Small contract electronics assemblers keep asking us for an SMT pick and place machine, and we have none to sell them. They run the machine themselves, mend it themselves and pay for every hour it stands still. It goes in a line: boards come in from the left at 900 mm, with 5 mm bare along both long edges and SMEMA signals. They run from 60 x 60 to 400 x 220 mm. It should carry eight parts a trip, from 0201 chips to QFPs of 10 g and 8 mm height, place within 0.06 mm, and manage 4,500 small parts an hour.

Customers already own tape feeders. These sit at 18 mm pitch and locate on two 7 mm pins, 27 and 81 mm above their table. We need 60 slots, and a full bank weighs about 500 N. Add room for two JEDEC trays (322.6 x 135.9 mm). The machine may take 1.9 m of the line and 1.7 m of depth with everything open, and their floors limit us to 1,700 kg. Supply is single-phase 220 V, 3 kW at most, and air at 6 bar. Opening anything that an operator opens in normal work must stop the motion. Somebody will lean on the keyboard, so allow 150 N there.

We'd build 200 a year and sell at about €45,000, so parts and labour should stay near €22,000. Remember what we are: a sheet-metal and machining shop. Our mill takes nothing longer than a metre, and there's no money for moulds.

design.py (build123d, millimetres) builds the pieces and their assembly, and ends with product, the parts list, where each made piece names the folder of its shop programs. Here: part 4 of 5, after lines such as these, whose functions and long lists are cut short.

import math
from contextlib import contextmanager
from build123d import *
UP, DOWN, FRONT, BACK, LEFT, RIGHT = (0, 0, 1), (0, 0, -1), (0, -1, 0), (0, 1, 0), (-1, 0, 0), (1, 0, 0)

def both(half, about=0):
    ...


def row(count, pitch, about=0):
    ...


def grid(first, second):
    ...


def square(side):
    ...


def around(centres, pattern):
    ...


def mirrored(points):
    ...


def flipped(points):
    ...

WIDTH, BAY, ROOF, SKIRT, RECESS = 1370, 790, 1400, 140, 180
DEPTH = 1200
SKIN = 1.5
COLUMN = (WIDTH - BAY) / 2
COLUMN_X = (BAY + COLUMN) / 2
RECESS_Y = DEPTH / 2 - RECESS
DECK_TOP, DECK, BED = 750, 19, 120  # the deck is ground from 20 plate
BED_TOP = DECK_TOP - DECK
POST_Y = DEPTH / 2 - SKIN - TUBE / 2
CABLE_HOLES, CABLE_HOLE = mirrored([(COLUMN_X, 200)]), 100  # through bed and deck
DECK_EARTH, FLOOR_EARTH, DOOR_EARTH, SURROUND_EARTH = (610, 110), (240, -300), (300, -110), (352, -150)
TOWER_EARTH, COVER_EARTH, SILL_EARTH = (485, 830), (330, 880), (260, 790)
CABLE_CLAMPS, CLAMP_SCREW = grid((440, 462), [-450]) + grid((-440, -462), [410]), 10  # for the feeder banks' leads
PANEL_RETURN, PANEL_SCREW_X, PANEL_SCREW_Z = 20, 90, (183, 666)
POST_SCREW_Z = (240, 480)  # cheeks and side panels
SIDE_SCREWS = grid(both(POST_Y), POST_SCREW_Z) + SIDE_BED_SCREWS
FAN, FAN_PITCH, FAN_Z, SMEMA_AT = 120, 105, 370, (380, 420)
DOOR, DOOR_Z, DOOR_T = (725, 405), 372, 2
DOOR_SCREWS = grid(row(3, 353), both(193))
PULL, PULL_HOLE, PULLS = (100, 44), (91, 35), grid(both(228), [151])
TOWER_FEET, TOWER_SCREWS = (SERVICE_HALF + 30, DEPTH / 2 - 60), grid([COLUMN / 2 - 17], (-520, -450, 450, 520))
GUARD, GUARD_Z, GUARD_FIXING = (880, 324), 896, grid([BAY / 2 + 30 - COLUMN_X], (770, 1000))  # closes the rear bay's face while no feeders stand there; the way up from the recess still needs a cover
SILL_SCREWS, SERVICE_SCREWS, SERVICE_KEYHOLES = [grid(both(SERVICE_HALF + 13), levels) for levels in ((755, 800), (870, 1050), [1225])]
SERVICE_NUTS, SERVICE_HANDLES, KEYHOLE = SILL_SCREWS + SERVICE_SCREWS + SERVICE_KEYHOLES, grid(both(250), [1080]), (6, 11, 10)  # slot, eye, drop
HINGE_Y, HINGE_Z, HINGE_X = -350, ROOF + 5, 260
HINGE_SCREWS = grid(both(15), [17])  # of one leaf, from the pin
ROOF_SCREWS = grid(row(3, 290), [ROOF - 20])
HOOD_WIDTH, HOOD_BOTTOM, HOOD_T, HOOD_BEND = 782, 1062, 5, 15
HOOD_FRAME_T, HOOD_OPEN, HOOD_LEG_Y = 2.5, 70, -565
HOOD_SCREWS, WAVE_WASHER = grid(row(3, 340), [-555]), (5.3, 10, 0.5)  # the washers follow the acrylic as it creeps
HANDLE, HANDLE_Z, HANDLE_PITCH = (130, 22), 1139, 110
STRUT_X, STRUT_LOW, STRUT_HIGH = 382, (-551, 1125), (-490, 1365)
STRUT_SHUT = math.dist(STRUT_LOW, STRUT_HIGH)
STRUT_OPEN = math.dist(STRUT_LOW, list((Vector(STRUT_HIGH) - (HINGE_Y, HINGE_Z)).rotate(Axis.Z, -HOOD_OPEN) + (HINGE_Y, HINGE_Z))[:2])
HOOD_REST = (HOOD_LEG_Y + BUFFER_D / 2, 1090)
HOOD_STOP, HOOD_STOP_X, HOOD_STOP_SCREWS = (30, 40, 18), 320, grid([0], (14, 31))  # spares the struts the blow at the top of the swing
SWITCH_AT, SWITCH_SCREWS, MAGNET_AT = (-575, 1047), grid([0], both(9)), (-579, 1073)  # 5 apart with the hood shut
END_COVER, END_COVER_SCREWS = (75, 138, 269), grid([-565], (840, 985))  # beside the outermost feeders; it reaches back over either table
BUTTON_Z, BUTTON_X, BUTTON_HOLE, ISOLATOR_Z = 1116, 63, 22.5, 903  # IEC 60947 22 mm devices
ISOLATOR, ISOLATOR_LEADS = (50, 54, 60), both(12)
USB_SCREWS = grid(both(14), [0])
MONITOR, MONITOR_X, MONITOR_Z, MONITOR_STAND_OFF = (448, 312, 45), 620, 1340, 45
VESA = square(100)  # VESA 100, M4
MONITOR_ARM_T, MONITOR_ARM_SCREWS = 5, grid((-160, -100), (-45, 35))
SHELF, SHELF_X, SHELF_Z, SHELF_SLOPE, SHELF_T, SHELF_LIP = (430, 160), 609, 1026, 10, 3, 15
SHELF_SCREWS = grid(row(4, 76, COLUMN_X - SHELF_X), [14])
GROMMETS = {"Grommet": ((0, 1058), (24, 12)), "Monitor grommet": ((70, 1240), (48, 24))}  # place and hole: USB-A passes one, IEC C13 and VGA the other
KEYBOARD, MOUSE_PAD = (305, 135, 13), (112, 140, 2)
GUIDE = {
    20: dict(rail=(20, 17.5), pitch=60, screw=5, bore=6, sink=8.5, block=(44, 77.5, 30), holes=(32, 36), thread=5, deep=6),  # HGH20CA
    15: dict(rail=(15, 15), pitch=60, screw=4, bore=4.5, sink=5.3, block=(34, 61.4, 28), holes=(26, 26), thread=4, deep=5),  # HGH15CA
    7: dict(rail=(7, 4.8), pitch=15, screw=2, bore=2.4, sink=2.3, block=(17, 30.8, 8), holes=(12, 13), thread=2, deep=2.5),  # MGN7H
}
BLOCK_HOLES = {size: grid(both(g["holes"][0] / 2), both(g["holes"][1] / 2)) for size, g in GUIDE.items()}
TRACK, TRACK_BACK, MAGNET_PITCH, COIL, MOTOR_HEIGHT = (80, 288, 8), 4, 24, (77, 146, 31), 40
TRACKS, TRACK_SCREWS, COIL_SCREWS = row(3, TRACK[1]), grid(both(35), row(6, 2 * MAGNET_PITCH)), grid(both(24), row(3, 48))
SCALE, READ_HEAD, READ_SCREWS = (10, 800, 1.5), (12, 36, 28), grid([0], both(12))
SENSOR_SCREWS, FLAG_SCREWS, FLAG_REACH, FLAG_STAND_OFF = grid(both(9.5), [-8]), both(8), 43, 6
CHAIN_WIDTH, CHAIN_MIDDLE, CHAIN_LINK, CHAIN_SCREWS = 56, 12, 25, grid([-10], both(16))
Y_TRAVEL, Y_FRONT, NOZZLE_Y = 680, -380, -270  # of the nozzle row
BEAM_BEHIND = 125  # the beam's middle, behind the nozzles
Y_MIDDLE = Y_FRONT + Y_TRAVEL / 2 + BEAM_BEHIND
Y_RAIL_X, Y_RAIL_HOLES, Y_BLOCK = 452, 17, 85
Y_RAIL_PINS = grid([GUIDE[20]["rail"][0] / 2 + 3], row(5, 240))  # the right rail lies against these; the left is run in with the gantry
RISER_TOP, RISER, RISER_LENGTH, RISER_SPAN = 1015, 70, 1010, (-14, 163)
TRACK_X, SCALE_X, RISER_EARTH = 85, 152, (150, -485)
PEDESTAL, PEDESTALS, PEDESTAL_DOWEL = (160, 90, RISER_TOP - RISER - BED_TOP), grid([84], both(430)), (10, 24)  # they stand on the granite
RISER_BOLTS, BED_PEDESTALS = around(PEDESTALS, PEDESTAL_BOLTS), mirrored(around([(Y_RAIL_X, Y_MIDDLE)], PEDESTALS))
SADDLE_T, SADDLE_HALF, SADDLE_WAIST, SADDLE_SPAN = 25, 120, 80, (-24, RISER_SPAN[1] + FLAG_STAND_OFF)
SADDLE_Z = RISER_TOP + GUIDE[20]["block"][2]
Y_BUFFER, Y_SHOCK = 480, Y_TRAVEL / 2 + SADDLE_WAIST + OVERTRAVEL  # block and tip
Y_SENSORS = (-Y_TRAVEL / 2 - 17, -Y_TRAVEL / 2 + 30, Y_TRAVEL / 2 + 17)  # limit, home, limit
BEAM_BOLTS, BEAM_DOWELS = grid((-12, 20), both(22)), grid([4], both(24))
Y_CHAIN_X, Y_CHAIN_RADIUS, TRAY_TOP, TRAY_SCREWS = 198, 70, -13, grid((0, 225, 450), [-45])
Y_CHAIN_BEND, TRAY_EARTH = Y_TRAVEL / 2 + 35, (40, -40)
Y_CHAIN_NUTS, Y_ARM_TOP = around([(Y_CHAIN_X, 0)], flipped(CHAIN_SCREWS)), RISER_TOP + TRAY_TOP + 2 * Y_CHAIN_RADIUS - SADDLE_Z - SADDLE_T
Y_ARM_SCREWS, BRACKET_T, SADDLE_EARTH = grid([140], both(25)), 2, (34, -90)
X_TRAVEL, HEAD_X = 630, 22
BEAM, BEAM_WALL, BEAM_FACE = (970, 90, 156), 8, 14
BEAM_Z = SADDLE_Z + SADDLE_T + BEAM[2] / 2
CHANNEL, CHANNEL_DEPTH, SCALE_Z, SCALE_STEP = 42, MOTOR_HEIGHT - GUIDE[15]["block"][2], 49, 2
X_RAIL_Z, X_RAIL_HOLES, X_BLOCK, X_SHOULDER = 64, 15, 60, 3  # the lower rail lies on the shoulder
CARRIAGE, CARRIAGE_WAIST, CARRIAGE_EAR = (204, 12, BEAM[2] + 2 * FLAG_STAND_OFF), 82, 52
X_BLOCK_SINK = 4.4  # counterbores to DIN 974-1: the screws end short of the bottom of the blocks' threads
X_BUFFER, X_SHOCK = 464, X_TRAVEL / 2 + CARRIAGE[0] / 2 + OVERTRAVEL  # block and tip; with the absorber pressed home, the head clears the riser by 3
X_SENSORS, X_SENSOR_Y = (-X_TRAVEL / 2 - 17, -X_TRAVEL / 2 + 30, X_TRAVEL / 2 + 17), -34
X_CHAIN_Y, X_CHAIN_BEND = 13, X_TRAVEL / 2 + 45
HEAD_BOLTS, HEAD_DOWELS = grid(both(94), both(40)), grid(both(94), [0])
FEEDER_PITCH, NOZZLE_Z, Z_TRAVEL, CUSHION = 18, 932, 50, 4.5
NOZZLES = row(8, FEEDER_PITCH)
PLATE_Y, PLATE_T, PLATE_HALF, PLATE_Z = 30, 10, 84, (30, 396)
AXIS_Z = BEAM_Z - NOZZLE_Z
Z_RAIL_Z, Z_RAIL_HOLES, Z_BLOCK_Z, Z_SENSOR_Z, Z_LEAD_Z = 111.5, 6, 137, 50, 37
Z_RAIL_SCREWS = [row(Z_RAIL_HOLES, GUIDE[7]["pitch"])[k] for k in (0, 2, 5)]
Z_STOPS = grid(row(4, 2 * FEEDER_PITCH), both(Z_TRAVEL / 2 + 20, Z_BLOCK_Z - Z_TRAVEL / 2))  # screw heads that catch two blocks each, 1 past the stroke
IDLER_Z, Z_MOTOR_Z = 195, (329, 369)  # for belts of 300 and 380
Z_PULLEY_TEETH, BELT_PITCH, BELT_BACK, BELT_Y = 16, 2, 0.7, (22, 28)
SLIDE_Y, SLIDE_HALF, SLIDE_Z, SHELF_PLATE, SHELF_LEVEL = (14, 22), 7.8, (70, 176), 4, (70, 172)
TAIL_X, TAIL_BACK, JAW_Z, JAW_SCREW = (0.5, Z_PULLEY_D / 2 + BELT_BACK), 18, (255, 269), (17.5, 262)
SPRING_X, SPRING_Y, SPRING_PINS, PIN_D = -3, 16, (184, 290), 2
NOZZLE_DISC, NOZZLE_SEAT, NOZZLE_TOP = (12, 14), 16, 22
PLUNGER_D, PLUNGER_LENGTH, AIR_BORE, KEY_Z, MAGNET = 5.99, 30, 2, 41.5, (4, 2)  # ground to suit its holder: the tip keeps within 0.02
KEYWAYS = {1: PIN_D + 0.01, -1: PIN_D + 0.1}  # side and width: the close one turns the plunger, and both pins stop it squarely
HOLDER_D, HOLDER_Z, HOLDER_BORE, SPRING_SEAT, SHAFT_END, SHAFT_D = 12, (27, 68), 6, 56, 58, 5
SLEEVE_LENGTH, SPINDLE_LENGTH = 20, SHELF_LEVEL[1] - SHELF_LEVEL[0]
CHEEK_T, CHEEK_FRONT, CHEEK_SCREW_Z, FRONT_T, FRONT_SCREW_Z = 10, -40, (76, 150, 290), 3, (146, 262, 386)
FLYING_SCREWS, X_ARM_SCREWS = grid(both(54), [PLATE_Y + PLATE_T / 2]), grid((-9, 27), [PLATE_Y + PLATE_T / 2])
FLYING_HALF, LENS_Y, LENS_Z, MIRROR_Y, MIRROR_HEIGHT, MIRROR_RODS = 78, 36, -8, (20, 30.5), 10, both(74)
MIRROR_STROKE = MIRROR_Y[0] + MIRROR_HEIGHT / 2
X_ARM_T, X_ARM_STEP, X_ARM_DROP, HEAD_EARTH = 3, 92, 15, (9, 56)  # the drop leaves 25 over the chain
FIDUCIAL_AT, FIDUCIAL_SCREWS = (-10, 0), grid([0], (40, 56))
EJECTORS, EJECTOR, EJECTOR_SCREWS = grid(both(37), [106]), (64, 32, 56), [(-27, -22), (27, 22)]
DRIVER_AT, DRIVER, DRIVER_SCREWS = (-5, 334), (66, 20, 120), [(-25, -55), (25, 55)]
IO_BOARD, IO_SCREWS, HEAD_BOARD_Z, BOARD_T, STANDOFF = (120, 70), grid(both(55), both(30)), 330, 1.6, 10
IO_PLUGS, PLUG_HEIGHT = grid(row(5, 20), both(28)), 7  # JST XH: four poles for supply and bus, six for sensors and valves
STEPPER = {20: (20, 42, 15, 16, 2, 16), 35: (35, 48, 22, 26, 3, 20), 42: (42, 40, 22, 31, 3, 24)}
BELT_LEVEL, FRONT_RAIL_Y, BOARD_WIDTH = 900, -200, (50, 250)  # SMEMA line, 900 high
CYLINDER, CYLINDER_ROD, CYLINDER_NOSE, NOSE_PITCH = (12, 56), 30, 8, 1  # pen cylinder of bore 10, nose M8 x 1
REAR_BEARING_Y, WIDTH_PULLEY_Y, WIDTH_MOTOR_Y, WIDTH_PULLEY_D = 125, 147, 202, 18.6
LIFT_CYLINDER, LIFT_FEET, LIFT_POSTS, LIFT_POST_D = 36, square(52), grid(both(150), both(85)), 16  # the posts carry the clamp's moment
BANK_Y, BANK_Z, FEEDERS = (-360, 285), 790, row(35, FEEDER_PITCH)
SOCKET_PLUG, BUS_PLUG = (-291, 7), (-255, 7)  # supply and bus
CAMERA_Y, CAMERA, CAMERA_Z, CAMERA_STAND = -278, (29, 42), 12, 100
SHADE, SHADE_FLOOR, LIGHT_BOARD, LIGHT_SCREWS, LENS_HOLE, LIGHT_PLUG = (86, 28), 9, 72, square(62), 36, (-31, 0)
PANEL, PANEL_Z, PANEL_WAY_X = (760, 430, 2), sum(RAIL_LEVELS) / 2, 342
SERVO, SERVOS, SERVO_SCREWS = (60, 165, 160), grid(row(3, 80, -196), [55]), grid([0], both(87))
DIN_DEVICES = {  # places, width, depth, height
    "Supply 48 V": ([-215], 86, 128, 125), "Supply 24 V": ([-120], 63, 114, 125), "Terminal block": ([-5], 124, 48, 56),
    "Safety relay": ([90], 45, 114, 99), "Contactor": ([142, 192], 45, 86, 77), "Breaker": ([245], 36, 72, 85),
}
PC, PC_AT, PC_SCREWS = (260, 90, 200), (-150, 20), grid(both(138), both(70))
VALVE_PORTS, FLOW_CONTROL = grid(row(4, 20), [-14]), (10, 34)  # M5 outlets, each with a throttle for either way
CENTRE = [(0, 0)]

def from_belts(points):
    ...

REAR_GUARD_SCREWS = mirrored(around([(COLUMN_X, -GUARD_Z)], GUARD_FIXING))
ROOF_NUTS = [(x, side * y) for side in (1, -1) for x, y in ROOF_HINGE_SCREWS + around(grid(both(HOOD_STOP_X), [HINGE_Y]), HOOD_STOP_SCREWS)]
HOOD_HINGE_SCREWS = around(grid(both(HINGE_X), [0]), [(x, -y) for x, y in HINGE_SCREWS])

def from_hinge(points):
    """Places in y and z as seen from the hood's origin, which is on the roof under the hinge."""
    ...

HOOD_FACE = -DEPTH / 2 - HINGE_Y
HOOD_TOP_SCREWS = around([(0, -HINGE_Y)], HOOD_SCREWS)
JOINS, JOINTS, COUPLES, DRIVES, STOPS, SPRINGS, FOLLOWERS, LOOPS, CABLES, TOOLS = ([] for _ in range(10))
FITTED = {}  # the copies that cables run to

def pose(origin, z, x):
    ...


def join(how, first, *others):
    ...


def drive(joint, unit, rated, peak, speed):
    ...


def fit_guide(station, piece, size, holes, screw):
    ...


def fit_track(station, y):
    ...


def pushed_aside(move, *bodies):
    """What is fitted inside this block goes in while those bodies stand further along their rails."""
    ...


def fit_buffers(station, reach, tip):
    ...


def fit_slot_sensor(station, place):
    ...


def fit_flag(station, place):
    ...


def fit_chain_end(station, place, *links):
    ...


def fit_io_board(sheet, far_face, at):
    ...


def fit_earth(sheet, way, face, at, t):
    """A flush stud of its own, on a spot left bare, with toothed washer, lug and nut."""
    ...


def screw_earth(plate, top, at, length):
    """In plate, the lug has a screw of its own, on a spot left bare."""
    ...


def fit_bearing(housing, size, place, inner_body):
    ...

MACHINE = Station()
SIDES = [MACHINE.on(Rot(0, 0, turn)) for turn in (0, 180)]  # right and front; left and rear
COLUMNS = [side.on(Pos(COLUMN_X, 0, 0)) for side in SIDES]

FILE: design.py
def build_risers():
    """Returns where the last magnet tracks go: they stay off until the coils over them are screwed to the guides."""
    gaps = []
    for turn, sign, name in ((0, 1, "right"), (180, -1, "left")):
        top = MACHINE.on(Pos(0, Y_MIDDLE, RISER_TOP) * Rot(0, 0, turn) * Pos(Y_RAIL_X, 0, 0))
        for n, at in enumerate(PEDESTALS, 1):
            with top.group(f"{name} pedestal {n}"):
                top.put("Pedestal", Pos(*at, BED_TOP - RISER_TOP)).pressed("Dowel 10x24", UP, PEDESTAL[2] - PEDESTAL_DOWEL[1] / 2, CENTRE)
        riser = top.put("Riser")
        riser.screws("Cap", 12, 300, UP, 0, RISER_BOLTS)
        if sign > 0:
            riser.pressed("Dowel 6x20", UP, -16.5, Y_RAIL_PINS)
        rail = fit_guide(top, "Y rail", 20, row(Y_RAIL_HOLES, GUIDE[20]["pitch"]), 20)
        for y in both(Y_BLOCK, sign * (NOZZLE_Y + BEAM_BEHIND - Y_MIDDLE))[::-sign]:
            rail.put("Y block", Pos(0, y, 0), (0, -sign, 0), 420, "Y beam")
        bed, (under_coil, *others) = top.on(Pos(TRACK_X, 0, 0)), TRACKS[::sign]
        for y in others:
            fit_track(bed, y)
        gaps.append((bed, under_coil))
        join("glue", riser, top.put("Scale tape", Pos(SCALE_X, 0, 0)))
        fit_buffers(bed, Y_BUFFER, Y_SHOCK)
        FITTED[name + " riser earth"] = screw_earth(riser, 0, RISER_EARTH, 10)
        if sign > 0:
            FITTED["Y sensors"] = [fit_slot_sensor(top, pose((RISER_SPAN[1], y, 0), RIGHT, BACK)) for y in Y_SENSORS]
        else:
            with top.group("chain tray", RIGHT):
                tray = top.put("Chain tray")
                tray.pressed("Clinch nut M4", DOWN, TRAY_TOP - BRACKET_T, Y_CHAIN_NUTS)
                FITTED["chain tray earth"] = fit_earth(tray, RIGHT, RISER_SPAN[1] + BRACKET_T, [TRAY_EARTH], BRACKET_T)
            top.screws("Button", 5, 10, RIGHT, RISER_SPAN[1] + BRACKET_T, TRAY_SCREWS)
            FITTED["Y chain"] = [fit_chain_end(top, Pos(Y_CHAIN_X, 0, TRAY_TOP) * Rot(0, 0, 90), "Y chain")]
    return gaps


def build_gantry(gaps):
    middle = MACHINE.on(Pos(0, NOZZLE_Y + BEAM_BEHIND, BEAM_Z), "Y beam")
    face = middle.on(pose((0, -BEAM[1] / 2, 0), FRONT, UP))
    channel, saddles, coils, FITTED["read heads"] = face.on(Pos(0, 0, -CHANNEL_DEPTH)), [], [], []
    with middle.group("gantry", UP, 120):
        beam = middle.put("Beam")
        for z in both(X_RAIL_Z):
            rail = fit_guide(face.on(Pos(z, 0, 0)), "X rail", 15, row(X_RAIL_HOLES, GUIDE[15]["pitch"]), 16)
            for side in (-1, 1):
                rail.put("X block", Pos(0, side * X_BLOCK - HEAD_X, 0), (0, side, 0), 480, "X head")
        for y in TRACKS[::2]:
            fit_track(channel, y)
        join("glue", beam, face.put("Scale tape", Pos(SCALE_Z, 0, -SCALE_STEP), FRONT, 900))
        FITTED["X sensors"] = [fit_slot_sensor(beam, Pos(x, X_SENSOR_Y, BEAM[2] / 2) * Rot(0, 0, 180)) for x in X_SENSORS]
        FITTED["X chain"] = [fit_chain_end(beam, Pos(0, X_CHAIN_Y, BEAM[2] / 2), "X chain")]
        beam.pressed("Dowel 6x20", DOWN, 10 - BEAM[2] / 2, mirrored(around([(Y_RAIL_X, 0)], BEAM_DOWELS)))
        for turn in (0, 180):
            saddles.append(saddle := middle.put("Saddle", Rot(0, 0, turn) * Pos(Y_RAIL_X, 0, SADDLE_Z - BEAM_Z), DOWN))
            saddle.screws("Cap", 6, 30, DOWN, 7, BEAM_BOLTS)
            coils.append(saddle.put("Motor coil", Pos(TRACK_X, 0, RISER_TOP - SADDLE_Z) * Rot(0, 0, turn), DOWN))
            saddle.screws("Cap", 5, 16, UP, SADDLE_T - 6, around([(TRACK_X, 0)], COIL_SCREWS))
            FITTED["read heads"].append(saddle.put("Read head", Pos(SCALE_X, 0, 0) * Rot(0, 0, turn), DOWN))
            saddle.screws("Cap", 3, 20, UP, SADDLE_T - 10, around([(SCALE_X, 0)], READ_SCREWS))
    for saddle in saddles:
        saddle.screws("Cap", 5, 20, UP, SADDLE_T - 10, around(grid([0], both(Y_BLOCK)), BLOCK_HOLES[20]))
    FITTED["gantry earth"] = screw_earth(saddles[1], SADDLE_T, SADDLE_EARTH, 10)
    fit_buffers(channel, X_BUFFER, X_SHOCK)
    fit_flag(saddles[0], pose((SADDLE_SPAN[1], 0, FLAG_REACH + RISER_TOP + 2 - SADDLE_Z), RIGHT, BACK))
    with middle.group("chain arm"):
        arm = saddles[1].put("Y chain arm", Pos(0, 0, SADDLE_T))
        arm.pressed("Clinch nut M4", DOWN, Y_ARM_TOP - BRACKET_T, Y_CHAIN_NUTS)
    arm.screws("Cap", 4, 10, UP, BRACKET_T, Y_ARM_SCREWS)
    FITTED["Y chain"].append(fit_chain_end(arm, Pos(Y_CHAIN_X, 0, Y_ARM_TOP) * Rot(0, 0, 90)))

    riding = face.on(Pos(0, -HEAD_X, 0), "X head")
    with middle.group("carriage", FRONT, 80):
        carriage = middle.put("Carriage", Pos(HEAD_X, PLATE_Y + PLATE_T - BEAM_BEHIND, 0), body="X head")
        coils.append(riding.put("Motor coil", Pos(0, 0, -CHANNEL_DEPTH) * Rot(0, 0, 180), DOWN))
        carriage.screws("Cap", 5, 12, FRONT, 5.5, flipped(COIL_SCREWS))
        FITTED["read heads"].append(riding.put("Read head", Pos(SCALE_Z, 0, GUIDE[15]["block"][2]), DOWN))
        carriage.screws("Cap", 3, 12, FRONT, 5, around([(0, SCALE_Z)], flipped(READ_SCREWS)))
        carriage.pressed("Dowel 6x20", FRONT, CARRIAGE[1] - 1, HEAD_DOWELS)
        fit_flag(carriage, Pos(0, CARRIAGE[1] / 2, CARRIAGE[2] / 2) * Rot(0, 0, 180))
    carriage.screws("Cap", 4, 12, FRONT, X_BLOCK_SINK, around(grid(both(X_BLOCK), both(X_RAIL_Z)), BLOCK_HOLES[15]))

    # The coils came down on bare seats. Now that the guides hold them, they are pushed along over the magnets, and the gaps are filled
    with pushed_aside((TRACK[1] - HEAD_X, 0, 0), "X head"):
        x_track = fit_track(channel, TRACKS[1])
    with pushed_aside((0, TRACK[1], 0), "Y beam", "X head"):
        y_tracks = [fit_track(*gap) for gap in gaps]

    MACHINE.joint("slide", "Y beam", BACK, (0, NOZZLE_Y + BEAM_BEHIND, SADDLE_Z), range=[Y_FRONT - NOZZLE_Y, Y_FRONT + Y_TRAVEL - NOZZLE_Y])
    middle.joint("slide", "X head", RIGHT, (HEAD_X, -BEAM[1] / 2, 0), range=list(both(X_TRAVEL / 2, -HEAD_X)))
    drive("Y beam", [y_tracks[0], coils[0]], 400, 900, 1200)  # the sum of two motors of 200 N, 450 N peak, one on each riser; the right one is named
    drive("X head", [x_track, coils[2]], 200, 450, 1500)
    FITTED["coils"] = coils


def build_nozzle_spindle(lane, n, high):
    """Slide, turn motor and sprung holder of nozzle n."""
    turning, sprung, level = f"R{n}", f"cushion {n}", SHELF_LEVEL[high] + SHELF_PLATE
    slide = lane.put("High slide" if high else "Low slide", body=f"Z{n}")
    slide.pressed("Short spring post", LEFT, TAIL_X[1], [(SPRING_Y, SPRING_PINS[0])])
    axis = slide.on(body=turning)
    with slide.group(f"turn motor {n}", UP, 130):
        motor = slide.unit(["Turn motor", "Turn motor shaft"], Pos(0, 0, level) * Rot(180, 0, 0), moving=turning)
        if high:
            sleeve = axis.put("Spindle sleeve", Pos(0, 0, SHAFT_END + SPINDLE_LENGTH - SLEEVE_LENGTH / 2), DOWN)
            sleeve.screws("Set", 3, 4, RIGHT, HOLDER_D / 2, [(0, SLEEVE_LENGTH / 2 + 5)])
    slide.screws("Cap", 2, 6, DOWN, SHELF_LEVEL[high], square(STEPPER[20][3]))
    if high:
        with axis.group(f"spindle with bearing {n}", DOWN, 110):  # the bearing goes onto the spindle by its inner ring, and into the slide by its outer one
            spindle = axis.put("Spindle", Pos(0, 0, SHAFT_END))
            inner = fit_bearing(slide, 685, Pos(0, 0, SLIDE_Z[0]), turning)
        join("press", spindle, inner)  # a light transition fit; the sleeve holds it endwise
        sleeve.screws("Set", 3, 4, RIGHT, HOLDER_D / 2, [(0, SLEEVE_LENGTH / 2 - 5)])
    with axis.group(f"holder {n}", DOWN, 30):
        holder = axis.put("Nozzle holder", Pos(0, 0, HOLDER_Z[0]))
        plunger_top = NOZZLE_SEAT + PLUNGER_LENGTH
        cushion = axis.put("Cushion spring", Pos(0, 0, plunger_top), DOWN, 35)
        plunger = axis.put("Plunger", Pos(0, 0, NOZZLE_SEAT), DOWN, 25, sprung)
        join("glue", plunger, magnet := plunger.put("Nozzle magnet", way=DOWN, travel=10))
        key, _ = [holder.pressed("Dowel 2x4", (side, 0, 0), side * (HOLDER_D / 2 - 4), [(0, KEY_Z - HOLDER_Z[0])])[0] for side in KEYWAYS]
    holder.screws("Set", 3, 4, RIGHT, HOLDER_D / 2, [(0, HOLDER_Z[1] - HOLDER_Z[0] - 5)])
    nozzle = axis.put("Nozzle", way=DOWN, travel=15, body=sprung)
    join("magnet", magnet, nozzle)
    slide.joint("hinge", turning, UP, (0, 0, level), range=[-180, 180])
    axis.joint("slide", sprung, UP, (0, 0, KEY_Z), range=[0, CUSHION])
    drive(turning, motor, 0.015, 0.02, 2400)
    STOPS.extend({"joint": sprung, "at": end, "between": [plunger.name, key.name]} for end in (0, CUSHION))
    SPRINGS.append({"copy": cushion.name, "from": [sprung, axis.point(0, 0, plunger_top)], "to": [turning, axis.point(0, 0, SPRING_SEAT)]})
    TOOLS.append({"on": plunger.name, "at": axis.point(0, 0, 0), "payload_kg": 0.01})  # the spindle's rating, with a wide nozzle from the changer
    return slide, motor[0]


def build_nozzle_lane(plate, n, x):
    high, lane, lifted = n % 2 == 0, plate.on(Pos(x, 0, 0)), f"Z{n}"
    driven, idling, motor_z = f"Z motor pulley of nozzle {n}", f"Z idler {n}", Z_MOTOR_Z[n % 2 == 0]
    sensor = lane.put("Z sensor", Pos(0, PLATE_Y, Z_SENSOR_Z), FRONT, 20)
    sensor.screws("Cap", 3, 10, FRONT, -4, CENTRE)
    shaft, axle = [lane.on(Pos(0, PLATE_Y, z) * Rot(90, 0, 0)) for z in (motor_z, IDLER_Z)]
    with shaft.group(f"lift motor {n}", DOWN, 70):
        motor = shaft.unit(["Lift motor", "Lift motor shaft"], Pos(0, 0, -PLATE_T), moving=driven)
        pulley = shaft.put("Z pulley", Pos(0, 0, 0.5), travel=25, body=driven)
        pulley.screws("Set", 3, 4, RIGHT, 6, [(0, -3.5)])
    shaft.each("Washer M3", UP, -4, square(STEPPER[35][3]))
    shaft.screws("Cap", 3, 10, UP, -3.5, square(STEPPER[35][3]))
    _, idler = axle.step([axle.copy("Z idler hub"), axle.copy("Z idler", Pos(0, 0, 0.5), idling)], UP, 20)
    axle.screws("Button", 3, 16, UP, 9.7, CENTRE)
    loop = lane.wound("Long Z belt" if high else "Short Z belt", pose((0, BELT_Y[1], IDLER_Z), FRONT, UP))
    with lane.group(f"nozzle spindle {n}", FRONT):
        slide, turn_motor = build_nozzle_spindle(lane, n, high)
    slide.screws("Cap", 2, 10, FRONT, SLIDE_Y[0], around([(0, Z_BLOCK_Z)], BLOCK_HOLES[7]))
    slide.put("Belt clamp", Pos(TAIL_X[1], *JAW_SCREW), RIGHT, 15).screws("Button", 2.5, 6, RIGHT, BRACKET_T, CENTRE)
    swivel, = turn_motor.each("Swivel", DOWN, -STEPPER[20][1], CENTRE, 10)
    ends = [(SPRING_X, SPRING_Y, SPRING_PINS[0] + PIN_D / 2), (SPRING_X, SPRING_Y, SPRING_PINS[1] - PIN_D / 2)]
    coil = lane.put("Return spring", Pos(*ends[0]), UP, 220)
    plate.pressed("Long spring post", FRONT, PLATE_Y + 6, [(x + SPRING_X, SPRING_PINS[1])], 30)
    SPRINGS.append({"copy": coil.name, "from": [lifted, lane.point(*ends[0])], "to": [lane.body, lane.point(*ends[1])]})
    lane.joint("slide", lifted, UP, (0, BELT_Y[0], Z_BLOCK_Z), range=[-Z_TRAVEL, 0])
    lane.joint("hinge", driven, FRONT, (0, PLATE_Y, motor_z))
    lane.joint("hinge", idling, FRONT, (0, PLATE_Y - 5, IDLER_Z))
    # The slide is no wheel: it is clamped to one strand of the belt, and moves 16 teeth x 2 = 32 mm for each turn of the pulley (11.25 degrees a mm)
    COUPLES.append({"follows": driven, "drive": lifted, "between": [pulley.name, slide.name], "belt": loop.name})
    COUPLES.append({"follows": idling, "drive": driven, "between": [idler.name, pulley.name], "belt": loop.name})
    drive(lifted, motor, 25, 35, 600)
    FITTED.setdefault("swivels", []).append(swivel)


def build_head():
    FITTED["head"] = head = MACHINE.on(Pos(HEAD_X, NOZZLE_Y, NOZZLE_Z), "X head")
    with head.group("head", FRONT, 150):
        plate = head.put("Head plate")
        for n, x in enumerate(NOZZLES, 1):
            rail = fit_guide(plate.on(Pos(x, PLATE_Y, Z_RAIL_Z) * Rot(90, 0, 0)), "Z rail", 7, Z_RAIL_SCREWS, 6)
            rail.put("Z block", Pos(0, Z_BLOCK_Z - Z_RAIL_Z, 0), BACK, 40, f"Z{n}")
        plate.screws("Cap", 4, 8, FRONT, PLATE_Y, Z_STOPS)
        for n, x in enumerate(NOZZLES, 1):
            build_nozzle_lane(plate, n, x)
        flying = head.unit(["Flying camera", "Camera mirror"], way=DOWN, moving="mirror")
        head.screws("Cap", 4, 30, DOWN, 8, FLYING_SCREWS)
        for side in (-1, 1):
            head.put("Head cheek", Pos(side * (PLATE_HALF - CHEEK_T / 2), 0, 0), (side, 0, 0), 30)
        head.screws("Cap", 4, 16, BACK, PLATE_Y + PLATE_T - 4.5, grid(both(PLATE_HALF - CHEEK_T / 2), CHEEK_SCREW_Z))
        for side in (-1, 1):
            out = (side, 0, 0)
            camera, _ = head.unit(["Fiducial camera", "Fiducial lamp"], Pos(side * (PLATE_HALF + 10), *FIDUCIAL_AT), out, 30)
            camera.screws("Cap", 3, 25, out, side * 6.5, FIDUCIAL_SCREWS)
            driver = head.put("Stepper driver", Pos(side * PLATE_HALF, *DRIVER_AT) * Rot(0, 0, side * 90), out, 30)
            driver.screws("Button", 3, 8, FRONT, -2, [(side * x, z) for x, z in DRIVER_SCREWS])
        with head.group("head front", FRONT):
            front = head.put("Head front", Pos(0, CHEEK_FRONT, 0))
            FITTED["head board"] = fit_io_board(front, 0, (0, HEAD_BOARD_Z))
            for x, z in EJECTORS:
                at = front.on(Pos(x, -FRONT_T, z))
                ejector, *_ = at.step([at.copy("Ejector block"), *[at.copy("Ejector display", Pos(0, -EJECTOR[1], up)) for up in (-9, 16)]], FRONT)
                ejector.screws("Cap", 3, 30, FRONT, 5 - EJECTOR[1], EJECTOR_SCREWS)
        front.screws("Cap", 4, 12, FRONT, -FRONT_T, grid(both(PLATE_HALF - CHEEK_T / 2), FRONT_SCREW_Z))
    head.screws("Cap", 5, 20, FRONT, PLATE_Y, around([(0, AXIS_Z)], HEAD_BOLTS))
    head.joint("slide", "mirror", FRONT, (MIRROR_RODS[1], LENS_Y + 15, LENS_Z), range=[0, MIRROR_STROKE])
    drive("mirror", flying, 5, 10, 400)
    arm = head.put("X chain arm", Pos(0, 0, PLATE_Z[1]))
    arm.screws("Cap", 4, 10, UP, X_ARM_T, X_ARM_SCREWS)
    FITTED["head earth"] = screw_earth(arm, X_ARM_T, HEAD_EARTH, 6)
    FITTED["X chain"].append(fit_chain_end(arm, Pos(sum(x for x, _ in X_ARM_SCREWS) / 2, BEAM_BEHIND + X_CHAIN_Y, X_ARM_T - X_ARM_DROP)))


def build_lower_covers():
    FITTED["fans"], FITTED["SMEMA"] = [], []
    for side, name in zip(SIDES, ("front", "rear")):
        recess = side.on(Pos(0, -RECESS_Y, DOOR_Z))
        with recess.group(name + " surround", FRONT, 220):
            surround = recess.put("Door surround")
            surround.pressed("Clinch nut M5", BACK, SKIN, DOOR_SCREWS)
            FITTED[name + " surround earth"] = fit_earth(surround, BACK, SKIN, [SURROUND_EARTH], SKIN)
        for sign in (-1, 1):
            side.screws("Button", 5, 8, (-sign, 0, 0), sign * BAY / 2, grid([-POST_Y], POST_SCREW_Z))
        with recess.group(name + " door", FRONT):
            door = recess.put("Door")
            FITTED[name + " door earth"] = fit_earth(door, BACK, 0, [DOOR_EARTH], DOOR_T)
            join("snap", door, *[door.put("Door pull", Pos(x, -DOOR_T, z), FRONT, 30) for x, z in PULLS])
        door.screws("Door", 5, 8, FRONT, -DOOR_T, DOOR_SCREWS)
        wall = side.on(Pos(WIDTH / 2 - SKIN, 0, 0))
        with wall.group(name + " side panel", RIGHT):
            wall.put("Side panel", Pos(0, 0, SKIRT))
            FITTED["fans"].append(wall.put("Fan", pose((0, 0, FAN_Z), LEFT, BACK), LEFT))
            wall.screws("Button", 4, 10, RIGHT, SKIN, around([(0, FAN_Z)], square(FAN_PITCH)))
            FITTED["SMEMA"] += wall.each("SMEMA socket", RIGHT, SKIN, [SMEMA_AT])
            wall.each("Panel nut", LEFT, 0, [SMEMA_AT])
        wall.screws("Button", 5, 8, RIGHT, SKIN, SIDE_SCREWS)
        for x in both(COLUMN_X):
            panel = side.put("Lower panel", Pos(x, -DEPTH / 2, SKIRT), FRONT)
            panel.screws("Button", 8, 12, FRONT, 0, grid(both(PANEL_SCREW_X), [z - SKIRT for z in PANEL_SCREW_Z]))


def fit_button(station, parts, contacts, to_bay=-1):
    station.put("Legend plate", travel=15)
    station.unit(parts, Pos(0, 0, 1), travel=20)
    return station.put(contacts, Pos(0, 0, -SKIN), DOWN, 100, then=[(to_bay * COLUMN, 0, 0)])


def build_console(column):
    face = column.on(pose((0, -DEPTH / 2, 0), FRONT, RIGHT))
    FITTED["stop buttons"] = [fit_button(face.on(Pos(-BUTTON_X, BUTTON_Z, 0)), ["Stop button"], "Stop contacts"),
                              fit_button(column.on(pose((0, DEPTH / 2, BUTTON_Z), BACK, LEFT)), ["Stop button"], "Stop contacts", 1)]
    FITTED["start button"] = fit_button(face.on(Pos(BUTTON_X, BUTTON_Z, 0)), ["Start button", "Start cap"], "Start contacts")
    face.unit(["Isolator plate", "Isolator knob"], Pos(0, ISOLATOR_Z, 0), travel=20)
    FITTED["isolator"], _ = face.unit(["Isolator body", "Isolator shroud"], Pos(0, ISOLATOR_Z, -SKIN), DOWN, 100, then=[(-COLUMN, 0, 0)])
    FITTED["USB"] = face.put("USB socket", Pos(0, BUTTON_Z, -SKIN), DOWN, 100, then=[(-COLUMN, 0, 0)])
    FITTED["USB"].screws("Button", 3, 6, UP, SKIN, USB_SCREWS)
    return face


def build_service_side(sign, name):
    wall, outward, inward = MACHINE.on(Pos(sign * (WIDTH + SKIN) / 2, 0, BELT_LEVEL)), (sign, 0, 0), (-sign, 0, 0)
    for kind, stud_at, screws in (("sill", SILL_EARTH, SILL_SCREWS), ("cover", COVER_EARTH, SERVICE_SCREWS + SERVICE_KEYHOLES)):
        with wall.group(f"{name} service {kind}", outward, 160):
            sheet = wall.put("Service " + kind)
            FITTED[f"{name} {kind} earth"] = fit_earth(sheet, inward, -sign * SKIN / 2, from_belts([stud_at]), SKIN)
            for y, z in from_belts(SERVICE_HANDLES) * (kind == "cover"):
                handle = wall.put("Hood handle", Pos(sign * SKIN / 2, y, z) * Rot(0, 0, 90 * sign), outward)
                handle.screws("Button", 5, 10, BACK, SKIN, grid(both(HANDLE_PITCH / 2), [0]))
        sheet.screws("Button", 5, 8, outward, sign * SKIN / 2, from_belts(screws))


def build_towers():
    FITTED["hood switches"] = []
    for column, name, rear in zip(COLUMNS, ("Right", "Left"), (1, -1)):
        inner = SKIN - COLUMN / 2
        with column.group(name + " tower", UP, 700):
            tower = column.put(name + " tower", Pos(0, 0, BED_TOP))
            if name == "Right":
                join("glue", tower, column.put("Shelf backing", Pos(0, SKIN - DEPTH / 2, SHELF_Z), travel=420))
            cap = column.put(name + " tower cap", Pos(0, 0, ROOF))
            join("weld", tower, cap)  # TIG, dressed flush
            nuts = column.each("Clinch nut M5", LEFT, COLUMN / 2 - SKIN, SERVICE_NUTS) + column.each("Clinch nut M5", RIGHT, inner, mirrored([STRUT_LOW, *END_COVER_SCREWS]))
            nuts += column.each("Clinch nut M5", (0, -rear, 0), rear * (DEPTH / 2 - SKIN), GUARD_FIXING, 100, then=[(-COLUMN, 0, 0)])
            join("press", tower, *nuts, *column.each("Clinch nut M6", RIGHT, inner, mirrored([HOOD_REST])))
            join("press", tower, *column.each("Clinch nut M3", RIGHT, inner, mirrored(around([SWITCH_AT], SWITCH_SCREWS))))
            FITTED[name + " tower earth"] = fit_earth(tower, LEFT, COLUMN / 2 - SKIN, around([(0, -BED_TOP)], [TOWER_EARTH]), SKIN)
            join("press", cap, *column.each("Clinch nut M5", RIGHT, inner, ROOF_SCREWS))
            column.each("Buffer", LEFT, -COLUMN / 2, mirrored([HOOD_REST]))
            for y, z in mirrored([SWITCH_AT]):
                FITTED["hood switches"].append(switch := column.put("Hood switch", Pos(-COLUMN / 2, y, z), LEFT))
                switch.screws("Cap", 3, 8, LEFT, -5, SWITCH_SCREWS)
            if name == "Right":
                console = build_console(column)
                join("snap", tower, *[console.put(piece, Pos(*at), travel=20) for piece, (at, _) in GROMMETS.items()])
            else:
                FITTED["beacon"], _ = cap.unit(["Beacon stem", "Beacon lens"])
                cap.each("Panel nut", DOWN, -SKIN, CENTRE)
        for end in (-1, 1):
            tower.screws("Cap", 6, 16, UP, SKIN, [p for p in TOWER_SCREWS if p[1] * end > 0], then=[(-10, 0, 40), (0, -end * 200, 0), (100, 0, 0)])
    for side in SIDES:
        for sign, piece in ((-1, "Left end cover"), (1, "Right end cover")):
            side.put(piece, Pos(sign * BAY / 2, -DEPTH / 2, BANK_Z), FRONT, 200)
            side.screws("Button", 5, 8, (-sign, 0, 0), sign * (BAY / 2 - SKIN), END_COVER_SCREWS, then=[(-sign * 100, 0, 0), (0, -200, 0)])
    with MACHINE.group("monitor", FRONT):
        at = MACHINE.on(Pos(MONITOR_X, -DEPTH / 2 - MONITOR_STAND_OFF, MONITOR_Z))
        at.unit(["Monitor", "Screen"])
        at.put("Monitor arm", way=BACK).screws("Cap", 4, 12, BACK, MONITOR_ARM_T, VESA)
    at.screws("Button", 5, 8, BACK, MONITOR_STAND_OFF + SKIN, MONITOR_ARM_SCREWS, then=[(0, 140, -60), (-COLUMN, 0, 0), (0, -200, 0)])
    build_service_side(1, "right")
    build_service_side(-1, "left")
    with MACHINE.group("roof"):
        MACHINE.put("Roof", Pos(0, 0, ROOF)).pressed("Clinch nut M5", DOWN, -SKIN, ROOF_NUTS)
    for sign in (-1, 1):
        MACHINE.screws("Button", 5, 8, (-sign, 0, 0), sign * (BAY / 2 - SKIN), ROOF_SCREWS, then=[(-sign * 40, 0, -40), (0, -DEPTH, 0)])
    shelf = MACHINE.put("Keyboard shelf", Pos(SHELF_X, -DEPTH / 2, SHELF_Z) * Rot(SHELF_SLOPE, 0, 0), FRONT)
    MACHINE.screws("Button", 5, 12, FRONT, -DEPTH / 2 - SHELF_T, around([(SHELF_X, SHELF_Z)], SHELF_SCREWS))
    edge = 2 * SHELF_T - SHELF[1]
    FITTED["keyboard"] = shelf.put("Keyboard", Pos(-56, edge + KEYBOARD[1] / 2, SHELF_T), travel=30)
    pad = shelf.put("Mouse pad", Pos(153, edge + MOUSE_PAD[1] / 2, SHELF_T), travel=30)
    FITTED["mouse"] = pad.put("Mouse", Pos(0, 0, MOUSE_PAD[2]), travel=30)
    join("rests", shelf, FITTED["keyboard"])
    join("glue", shelf, pad)
    join("rests", pad, FITTED["mouse"])

def build_hood(side, name):
    body, leaves = name + " hood", []
    top, struts = side.on(Pos(0, HINGE_Y, ROOF), body), []
    for sign, hand in ((-1, "left"), (1, "right")):
        rod_body, tube_body, along = f"{name} {hand} strut rod", f"{name} {hand} strut tube", Vector(0, *STRUT_HIGH) - Vector(0, *STRUT_LOW)
        struts.append(side.on(pose((sign * STRUT_X, *STRUT_LOW), along, (sign, 0, 0)), rod_body).unit(["Strut rod", "Strut tube"], travel=320, moving=tube_body))
        side.each("Shoulder screw", (-sign, 0, 0), sign * BAY / 2, [STRUT_LOW], 30)
        side.joint("hinge", rod_body, RIGHT, (sign * STRUT_X, *STRUT_LOW))
        struts[-1][0].joint("slide", tube_body, UP, (0, 0, STRUT_SHUT / 2), range=[-2, round(STRUT_OPEN - STRUT_SHUT + 2, 1)])
        LOOPS.append({"between": [tube_body, body], "at": side.point(sign * STRUT_X, *STRUT_HIGH), "axis": side.way(RIGHT)})
    with top.group(body, UP, 360):
        frame = top.put("Hood frame")
        frame.pressed("Clinch nut M5", DOWN, -HOOD_T - HOOD_FRAME_T, HOOD_HINGE_SCREWS + HOOD_TOP_SCREWS)
        for sign, (d, at) in grid((-1, 1), ((5, STRUT_HIGH), (3, MAGNET_AT))):
            frame.pressed(f"Clinch nut M{d}", (sign, 0, 0), sign * HOOD_WIDTH / 2, from_hinge([at]))
        hood = top.put("Hood")
        hood.each("Wave washer M5", UP, 0, HOOD_TOP_SCREWS)
        hood.screws("Button", 5, 10, UP, WAVE_WASHER[2], HOOD_TOP_SCREWS)
        top.put("Hood handle", Pos(0, HOOD_FACE, HANDLE_Z - ROOF), FRONT).screws("Button", 5, 12, BACK, HOOD_T, grid(both(HANDLE_PITCH / 2), [0]))
        for sign in (-1, 1):
            magnet = top.put("Hood magnet", Pos(sign * (HOOD_WIDTH / 2 - HOOD_FRAME_T), *from_hinge([MAGNET_AT])[0]) * Rot(0, 0, 90 - 90 * sign), (-sign, 0, 0))
            magnet.screws("Cap", 3, 10, LEFT, -5.5, CENTRE, then=[(-10, 0, 0), (0, 0, -60)])
            pin = side.on(Pos(sign * HINGE_X, HINGE_Y, HINGE_Z))
            fixed, moving = pin.step([pin.copy("Fixed leaf"), pin.copy("Moving leaf", Rot(0, 0, 180), body)])
            moving.screws("Flat", 5, 16, UP, ROOF + 4 - HINGE_Z, HINGE_SCREWS)
            leaves.append(fixed)
    for leaf in leaves:
        leaf.screws("Flat", 5, 10, UP, ROOF + 4 - HINGE_Z, HINGE_SCREWS)
    for sign in (-1, 1):
        side.on(body=body).each("Shoulder screw", (-sign, 0, 0), sign * (HOOD_WIDTH / 2 - HOOD_FRAME_T), [STRUT_HIGH], 40, then=[(0, 0, -400), (-sign * 60, 0, 0), (0, -200, 0)])
        stop = side.put("Hood stop", Pos(sign * HOOD_STOP_X, HINGE_Y, ROOF))
        stop.screws("Flat", 5, 25, UP, HOOD_STOP[2], HOOD_STOP_SCREWS)
    side.joint("hinge", body, LEFT, (0, HINGE_Y, HINGE_Z), range=[0, HOOD_OPEN], holds_by=[part.name for part in struts[-1]])  # both struts hold it alike
    STOPS.append({"joint": body, "at": HOOD_OPEN, "between": [hood.name, stop.name]})


def build_hoods():
    build_hood(SIDES[0], "front")
    build_hood(SIDES[1], "rear")
    MACHINE.put("Rear guard", Pos(0, DEPTH / 2, GUARD_Z), BACK).screws("Button", 5, 8, BACK, SKIN, REAR_GUARD_SCREWS)


# ---------------------------------------------------------------- Cables and hoses
# Each cable has all its cores (supply, return, earth or screen), ends in its plug, and is tied to adhesive mounts every 150
MAINS, POWER, SIGNAL, AIR, EARTH = "black rubber", "#e2701a plastic", "#6d7075 plastic", "#2f7fd0 plastic", "#9db82a plastic"
WIRING_Y, DECK_RUN_Z, TOWER_RUN_X = -RECESS_Y + 20, DECK_TOP + 12, WIDTH / 2 - 32
RAIL_LEAD_BEND = 20  # under and ahead of each rear belt motor, where its lead's loop begins
ARCH_Y, ARCH_Z, ARCH_FOOT = (-18, -66), (190, 240), 137  # the leads' two strands; where the arches spring from low and high slides; the leads' way over the ejectors
to = dict  # a move along a cable's way: the coordinates that change
HOLE_PLACES = {side: iter(sorted(grid(row(8, 10), row(8, 10)), key=lambda p: math.hypot(*p))) for side in (-1, 1)}  # side by side in the bed's holes


def cable(d, finish, *runs):
    """Each run is a body and the corners that the cable takes on it; between two runs it hangs free."""
    through = []
    for body, *corners in runs:
        points = [Vector(*corner) for corner in corners]
        ways = [(b - a).normalized() for a, b in zip(points, points[1:])]
        turns = [math.tan(math.radians(a.get_angle(b)) / 2) for a, b in zip(ways, ways[1:])]
        room = [(b - a).length / max(0.01, m + n) for a, b, m, n in zip(points, points[1:], [0] + turns, turns + [0])]
        marks = [(points[0], ways[0])]
        for k, turn in enumerate(turns):
            cut = turn * min(4 * d, 0.98 * room[k], 0.98 * room[k + 1])
            marks += [(points[k + 1] - ways[k] * cut, ways[k]), (points[k + 1] + ways[k + 1] * cut, ways[k + 1])] * (turn > 0.01)
        through += [[body, [round(v, 2) for v in point], [round(v, 4) for v in way]] for point, way in marks + [(points[-1], ways[-1])]]
    CABLES.append({"d": d, "finish": finish, "through": through})


def moved(point, x=None, y=None, z=None):
    return [old if new is None else new for old, new in zip(point, (x, y, z))]


def trail(start, *moves):
    corners = [start]
    for move in moves:
        corners.append(moved(corners[-1], **move))
    return corners


def terminal(device, k, top=True, copy=0):
    _, width, depth, height = DIN_DEVICES[device]
    return FITTED[device][copy].point(row(max(2, int(width / 12)), min(11, width / 2))[k], 10 - depth, (height / 2 - 7) * (1 if top else -1))


def plug(board, k):
    return FITTED[board].point(*IO_PLUGS[k], BOARD_T + PLUG_HEIGHT)


def from_front(point, *moves):
    """From a device on the drive panel out to the wiring plane behind the door."""
    return trail(point, to(y=WIRING_Y), *moves)


def lug(name):
    return [FITTED[name + " earth"].point(0, 10, z) for z in (7, 35)]


def from_earth_bar(**further):
    start = terminal("Terminal block", 8, False)
    return [start, moved(start, y=-320, **further)]


def from_pc(k):
    return trail(FITTED["Industrial PC"].point(row(12, 20)[k], -25 - 5 * k, -PC[2] / 2), to(z=245))


def from_driver(k):
    return from_front(FITTED["cabinet driver"].point(28, -DRIVER[1], row(7, 12)[k]))


def from_valve(k):
    return trail(FITTED["flow controls"][k].point(0, 0, FLOW_CONTROL[1]), to(z=(262, 254, 270, 278)[k]))  # two leave to either side, one under the other


def through_bed(side, below, above):
    """Joins a way that ends in the cabinet to one that starts on the deck, through the hole on that side."""
    u, v = next(HOLE_PLACES[side])
    x, y = side * COLUMN_X + u, CABLE_HOLES[0][1] + v

    def reach(corners):
        last = corners[-1]
        turn = [moved(last, x)] if abs(last[1] - y) > 60 else [moved(last, x - side * 90)] if side * (x - last[0]) > 150 else []
        return corners + turn + [moved(last, x, y)]

    return reach(below) + reach(above)[::-1]


def lead(d, finish, below, side, above):
    cable(d, finish, ["frame", *through_bed(side, below, above)])


def jumper(d, finish, start, end):
    cable(d, finish, ["frame", *from_front(start), *from_front(end)[::-1]])


def wire_cabinet():
    mains_gland, air_gland = FITTED["glands"][::-1]
    servos, isolator, air = FITTED["servos"], FITTED["isolator"], FITTED["Air unit"]
    filter_in, filter_out = [FITTED["Mains filter"].point(0, -45, z) for z in (-36, 36)]
    for x, below in zip(ISOLATOR_LEADS, (trail(mains_gland.point(0, 0, 80), to(z=300)), from_front(terminal("Breaker", 1, False), to(z=310)))):
        lead(9, MAINS, below, 1, trail(isolator.point(x, 0, -ISOLATOR[2]), to(y=-460), to(z=815 + x), to(x=TOWER_RUN_X), to(y=CABLE_HOLES[0][1])))
    jumper(9, MAINS, terminal("Breaker", 1), filter_in)
    jumper(9, MAINS, filter_out, terminal("Terminal block", 9))
    jumper(9, MAINS, terminal("Terminal block", 9, False), terminal("Contactor", 0, False))
    jumper(9, MAINS, terminal("Contactor", 0), terminal("Contactor", 2, copy=1))
    jumper(9, MAINS, terminal("Contactor", 2, False, copy=1), terminal("Terminal block", 5, False))
    jumper(6, MAINS, terminal("Terminal block", 0, False), terminal("Supply 24 V", 2, False))
    jumper(6, MAINS, terminal("Terminal block", 3, False), terminal("Supply 48 V", 3, False))
    jumper(7, POWER, terminal("Supply 48 V", 4), terminal("Terminal block", 2, False))
    jumper(7, POWER, terminal("Supply 24 V", 1), terminal("Terminal block", 0))
    jumper(4, POWER, terminal("Terminal block", 7, False), terminal("Safety relay", 0, False))
    for copy in (0, 1):  # coil and mirror contact
        jumper(4, SIGNAL, terminal("Safety relay", 1, False), terminal("Contactor", 1, False, copy))
    jumper(4, SIGNAL, terminal("Safety relay", 2), plug("cabinet board", 0))
    jumper(6, POWER, terminal("Terminal block", 1), FITTED["cabinet driver"].point(-28, -DRIVER[1], -36))
    jumper(4, POWER, terminal("Terminal block", 7), plug("cabinet board", 1))
    jumper(4, SIGNAL, plug("cabinet board", 9), FITTED["cabinet driver"].point(-28, -DRIVER[1], 36))
    for servo in servos:
        jumper(6, MAINS, terminal("Terminal block", 4), servo.point(-17, -SERVO[1] - 10, -62))
        jumper(4, SIGNAL, terminal("Safety relay", 2), servo.point(13, -SERVO[1] - 6, 25))  # quick stop and safe torque off
    for a, b in zip(servos, servos[1:]):
        jumper(4, SIGNAL, a.point(13, -SERVO[1] - 6, -34), b.point(13, -SERVO[1] - 6, -24))

    def across(d, finish, front, x, z, rear):
        """From the drive panel to the control panel, through their cable ways."""
        cable(d, finish, ["frame", *from_front(front), (x, WIRING_Y, z), (x, rear[-1][1], z), *rear[::-1]])

    way = PANEL_WAY_X
    across(4, EARTH, terminal("Terminal block", 8, False), way, 288, trail(mains_gland.point(0, 0, -10), to(z=190), to(y=300, z=240)))  # the supply's earth core passes no switch
    jumper(4, EARTH, terminal("Terminal block", 8), lug("Drive panel")[0])
    cable(4, EARTH, ["frame", *from_earth_bar(z=200), *lug("frame")[::-1]])
    for sheet in ("door", "surround"):
        cable(4, EARTH, ["frame", *from_earth_bar(), *lug("front " + sheet)[::-1]])
        cable(4, EARTH, ["frame", *trail(lug("Control panel")[0], to(y=350)), *lug("rear " + sheet)[::-1]])
    across(4, EARTH, terminal("Terminal block", 8, False), way - 12, 336, trail(lug("Control panel")[0], to(y=315)))
    across(4, SIGNAL, servos[2].point(13, -SERVO[1] - 6, -34), way - 12, 300, from_pc(0))
    across(4, SIGNAL, plug("cabinet board", 3), way, 312, from_pc(1))
    across(5, POWER, terminal("Terminal block", 6), way + 12, 324, from_pc(2))
    across(4, SIGNAL, plug("cabinet board", 2), way, 440, trail(FITTED["Valve island"].point(10, -48, 35), to(y=320), to(x=way - 60, z=440)))
    across(4, SIGNAL, plug("cabinet board", 0), way + 12, 452, trail(air.point(0, -64, 20), to(y=340), to(x=way - 60, z=452)))
    across(4, SIGNAL, terminal("Safety relay", 2, False), way - 12, 428, trail(air.point(30, -48, 48), to(y=330), to(x=way - 72, z=428)))  # dump valve
    cable(10, AIR, ["frame", *trail(air_gland.point(0, 0, 80), to(z=300), to(x=-355, y=226, z=350), to(z=air.point(0, 0, 20)[2])), air.point(40, -24, 20)])
    cable(8, AIR, ["frame", air.point(-40, -12, 30), FITTED["Valve island"].point(42, -12, -10)])
    for side, fan, socket in zip((1, -1), FITTED["fans"], FITTED["SMEMA"]):
        cable(4, POWER, ["frame", *from_front(terminal("Terminal block", 4 + side), to(x=side * 620), to(y=-90)), *trail((side * (WIDTH / 2 - 20), -FAN / 2, FAN_Z - 30), to(y=-90))[::-1]])
        cable(5, SIGNAL, ["frame", *from_pc(9), *trail(moved(from_pc(9)[-1], x=side * 600), to(y=side * SMEMA_AT[0], z=SMEMA_AT[1])), socket.point(0, 0, -16)])


def wire_towers():
    def down_the_front(start, k):
        return trail(start, to(y=-500 + 8 * k), to(z=775 + 3 * k), to(x=TOWER_RUN_X - 20 + 5 * k), to(y=CABLE_HOLES[0][1]))

    relay = [from_front(terminal("Safety relay", k)) for k in (0, 1)]
    lead(4, SIGNAL, relay[0], 1, down_the_front(FITTED["stop buttons"][0].point(0, 0, -44), 0))
    lead(4, SIGNAL, relay[1], 1, down_the_front(FITTED["start button"].point(0, 0, -44), 1))
    lead(4, SIGNAL, relay[0], 1, trail(FITTED["stop buttons"][1].point(-15, 0, -22), to(x=TOWER_RUN_X), to(z=790), to(y=CABLE_HOLES[0][1])))
    for switch in FITTED["hood switches"]:
        x, y, _ = start = switch.point(0, 0, 0)
        side = 1 if x > 0 else -1
        lead(4, SIGNAL, relay[1], side, trail(start, to(x=side * 412), to(z=DECK_RUN_Z + 14), to(x=side * 440, y=math.copysign(440, y)), to(y=400 if y > 0 else -282)))
    lead(4, MAINS, from_pc(3), 1, down_the_front(FITTED["USB"].point(0, 0, -34), 2))
    (keys_x, keys_z), (screen_x, screen_z) = around([(COLUMN_X, 0)], [at for at, _ in GROMMETS.values()])
    for x, below in ((-4, from_pc(4)), (4, from_front(terminal("Terminal block", 1, False), to(z=290)))):
        lead(6, MAINS, below, 1, down_the_front((screen_x + x, -DEPTH / 2 - MONITOR_STAND_OFF, screen_z), 3 + (x > 0)))
    keys, mouse = FITTED["keyboard"].point(-13, KEYBOARD[1] / 2 - 4, KEYBOARD[2]), FITTED["mouse"].point(0, 51, 10)
    lead(3, MAINS, from_pc(5), 1, [keys, *down_the_front((keys_x - 2, keys[1], keys_z), 5)])
    lead(3, MAINS, from_pc(6), 1, [*trail(mouse, to(y=-616), to(x=WIDTH / 2, z=keys_z)), *down_the_front((keys_x + 2, -616, keys_z), 6)])
    lead(4, SIGNAL, from_front(plug("cabinet board", 4)), -1, trail(FITTED["beacon"].point(0, 0, -12), to(z=ROOF - 30), to(x=-TOWER_RUN_X), to(y=DEPTH / 2 - 30), to(z=790), to(y=CABLE_HOLES[0][1])))
    for side, name in ((1, "Right"), (-1, "Left")):
        lead(4, EARTH, from_front(terminal("Terminal block", 8)), side, trail(lug(name + " tower")[0], to(x=side * (TOWER_RUN_X - 14)), to(z=805, y=side * 400), to(y=CABLE_HOLES[0][1])))
    for side, name in ((1, "right"), (-1, "left")):
        earth_bar, (sill, cover) = from_front(terminal("Terminal block", 8)), [lug(f"{name} {kind}") for kind in ("sill", "cover")]
        lead(4, EARTH, earth_bar, side, trail(lug(name + " riser")[0], to(z=RISER_TOP + 25), to(x=side * 634), to(z=826), to(y=CABLE_HOLES[0][1])))
        lead(4, EARTH, earth_bar, side, [*sill, moved(sill[1], x=side * 600)])
        cable(4, EARTH, ["frame", *trail(cover[0], to(x=side * 620)), *trail(sill[0], to(x=side * 620))[::-1]])  # long enough to stand the cover aside
    lead(4, EARTH, earth_bar, -1, trail(lug("chain tray")[0], to(x=-645), to(y=CABLE_HOLES[0][1] - 20), to(z=850)))
    for k, sensor in enumerate(FITTED["Y sensors"]):
        lead(4, SIGNAL, from_front(plug("cabinet board", 7)), 1, trail(sensor.point(0, -16, 8), to(z=RISER_TOP - 35 - 5 * k), to(y=CABLE_HOLES[0][1]), to(z=850)))


def wire_deck():
    lanes = {side: iter(row(8, 5, FRONT_RAIL_Y - 54)) for side in (-1, 1)}

    def along_the_front(corners, side):
        return corners + trail(corners[-1], to(z=DECK_RUN_Z + 6), to(x=side * 325, y=next(lanes[side])))[1:]

    for k, motor in enumerate(FITTED["front motors"]):
        start = motor.point(-STEPPER[42][0] / 2, 0, -34)
        lead(4, POWER, from_driver(k), 1 if start[0] > 0 else -1, trail(start, to(z=DECK_RUN_Z + 30 + 5 * k)))
    for k, motor in enumerate(FITTED["rear motors"]):  # each lead is tied to the deck at the middle of the rail's travel, and rolls along it in a loop
        start = motor.point(-STEPPER[42][0] / 2, 0, -30)
        rail_way = trail(start, to(z=start[2] - RAIL_LEAD_BEND), to(y=start[1] - RAIL_LEAD_BEND))
        tie = moved(start, y=rail_way[-1][1] - (BOARD_WIDTH[1] - BOARD_WIDTH[0]) / 2, z=DECK_RUN_Z)
        deck_way = trail(tie, to(y=REAR_BEARING_Y + 28 + 5 * k), to(x=math.copysign(450, start[0])))
        cable(4, POWER, ["frame", *through_bed(1 if start[0] > 0 else -1, from_driver(3 + k), deck_way)], ["width", *rail_way[::-1]])
    lead(4, POWER, from_driver(6), 1, trail(FITTED["width motor"].point(0, -STEPPER[42][0] / 2, -30), to(x=450)))
    lead(4, SIGNAL, from_front(plug("cabinet board", 8)), 1, trail(FITTED["width sensor"].point(7.5, 0, 7), to(x=450)))
    lead(4, EARTH, from_front(terminal("Terminal block", 8)), 1, lug("deck"))
    entry, leaving, stop = FITTED["board sensors"]
    for side, sensor in ((-1, entry), (1, leaving)):
        lead(4, SIGNAL, from_front(plug("cabinet board", 6)), side, trail(sensor.point(0, 17, 7), to(x=side * 630), to(z=DECK_RUN_Z + 14)))
    lead(4, SIGNAL, from_front(plug("cabinet board", 6)), 1, along_the_front(trail(stop.point(0, 17, 7), to(y=FRONT_RAIL_Y + 46)), 1))
    lead(4, AIR, from_valve(0), 1, trail(FITTED["stop cylinder"].point(CYLINDER[0] / 2, 0, 5 - CYLINDER[1]), to(x=290), to(x=325, y=next(lanes[1]), z=DECK_RUN_Z + 6)))
    lead(4, AIR, from_valve(2), -1, along_the_front(trail(FITTED["lift cylinder"].point(-LIFT_CYLINDER / 2, 0, 50), to(x=-200), to(y=-110)), -1))
    for k, side, cylinder in zip((3, 1), (-1, 1), FITTED["shutter cylinders"]):
        lead(4, AIR, from_valve(k), side, trail(cylinder.point(0, 0, -CYLINDER[1]), to(x=side * 440), to(y=-270, z=DECK_RUN_Z + 25)))
    for finish, below, y in ((SIGNAL, from_pc(7), 5), (POWER, from_front(terminal("Terminal block", 8)), -2)):
        lead(4, finish, below, 1, trail(FITTED["fixed camera"].point(CAMERA[0] / 2, y, CAMERA_Z + 12), to(x=450)))
    lead(4, POWER, from_front(plug("cabinet board", 2)), -1, trail(FITTED["ring light"].point(*LIGHT_PLUG, 5), to(x=-70), to(y=-256, z=DECK_RUN_Z)))
    for side, board, port in zip((1, -1), FITTED["socket boards"], (10, 11)):  # supply and bus hang in a loop under the end of each table
        for k, (at, below) in enumerate(((SOCKET_PLUG, from_front(terminal("Terminal block", 4 + 2 * side))), (BUS_PLUG, from_pc(port)))):
            start, (clamp_x, _) = board.point(*at, BOARD_T + PLUG_HEIGHT), CABLE_CLAMPS[k + 2 * (side < 0)]
            loop = trail(start, to(z=DECK_TOP - 26 - 7 * k), to(x=side * (385 + 7 * k)), to(z=DECK_RUN_Z - 1), to(x=clamp_x))
            onward = trail(loop[-1], to(y=-420), to(x=440 + 7 * k, y=-405), to(y=-270))[1:] if side > 0 else [moved(loop[-1], y=380)]
            lead(6, "#b9bbbe plastic", below, side, loop + onward)


def chain_loop(ends, u, v, slack):
    """The runs of a drag chain: out of its fixed link, round its bend, and into its moving link; u and v count across it and outward."""
    fixed, moving = ends
    radius = (moving.point(0, 0, 0)[2] - fixed.point(0, 0, 0)[2]) / 2 + v
    low = CHAIN_MIDDLE - v
    bend = [fixed.point(slack + radius * math.sin(a), u, low + radius * (1 - math.cos(a))) for a in (math.radians(k) for k in (-15, 15, 45, 75, 105, 135, 165, 195))]
    bend[0], bend[-1] = fixed.point(slack - 10, u, low), fixed.point(slack - 10, u, low + 2 * radius)
    return [fixed.point(-20, u, low), *bend], [moving.point(20, u, CHAIN_MIDDLE + v), moving.point(-20, u, CHAIN_MIDDLE + v)]
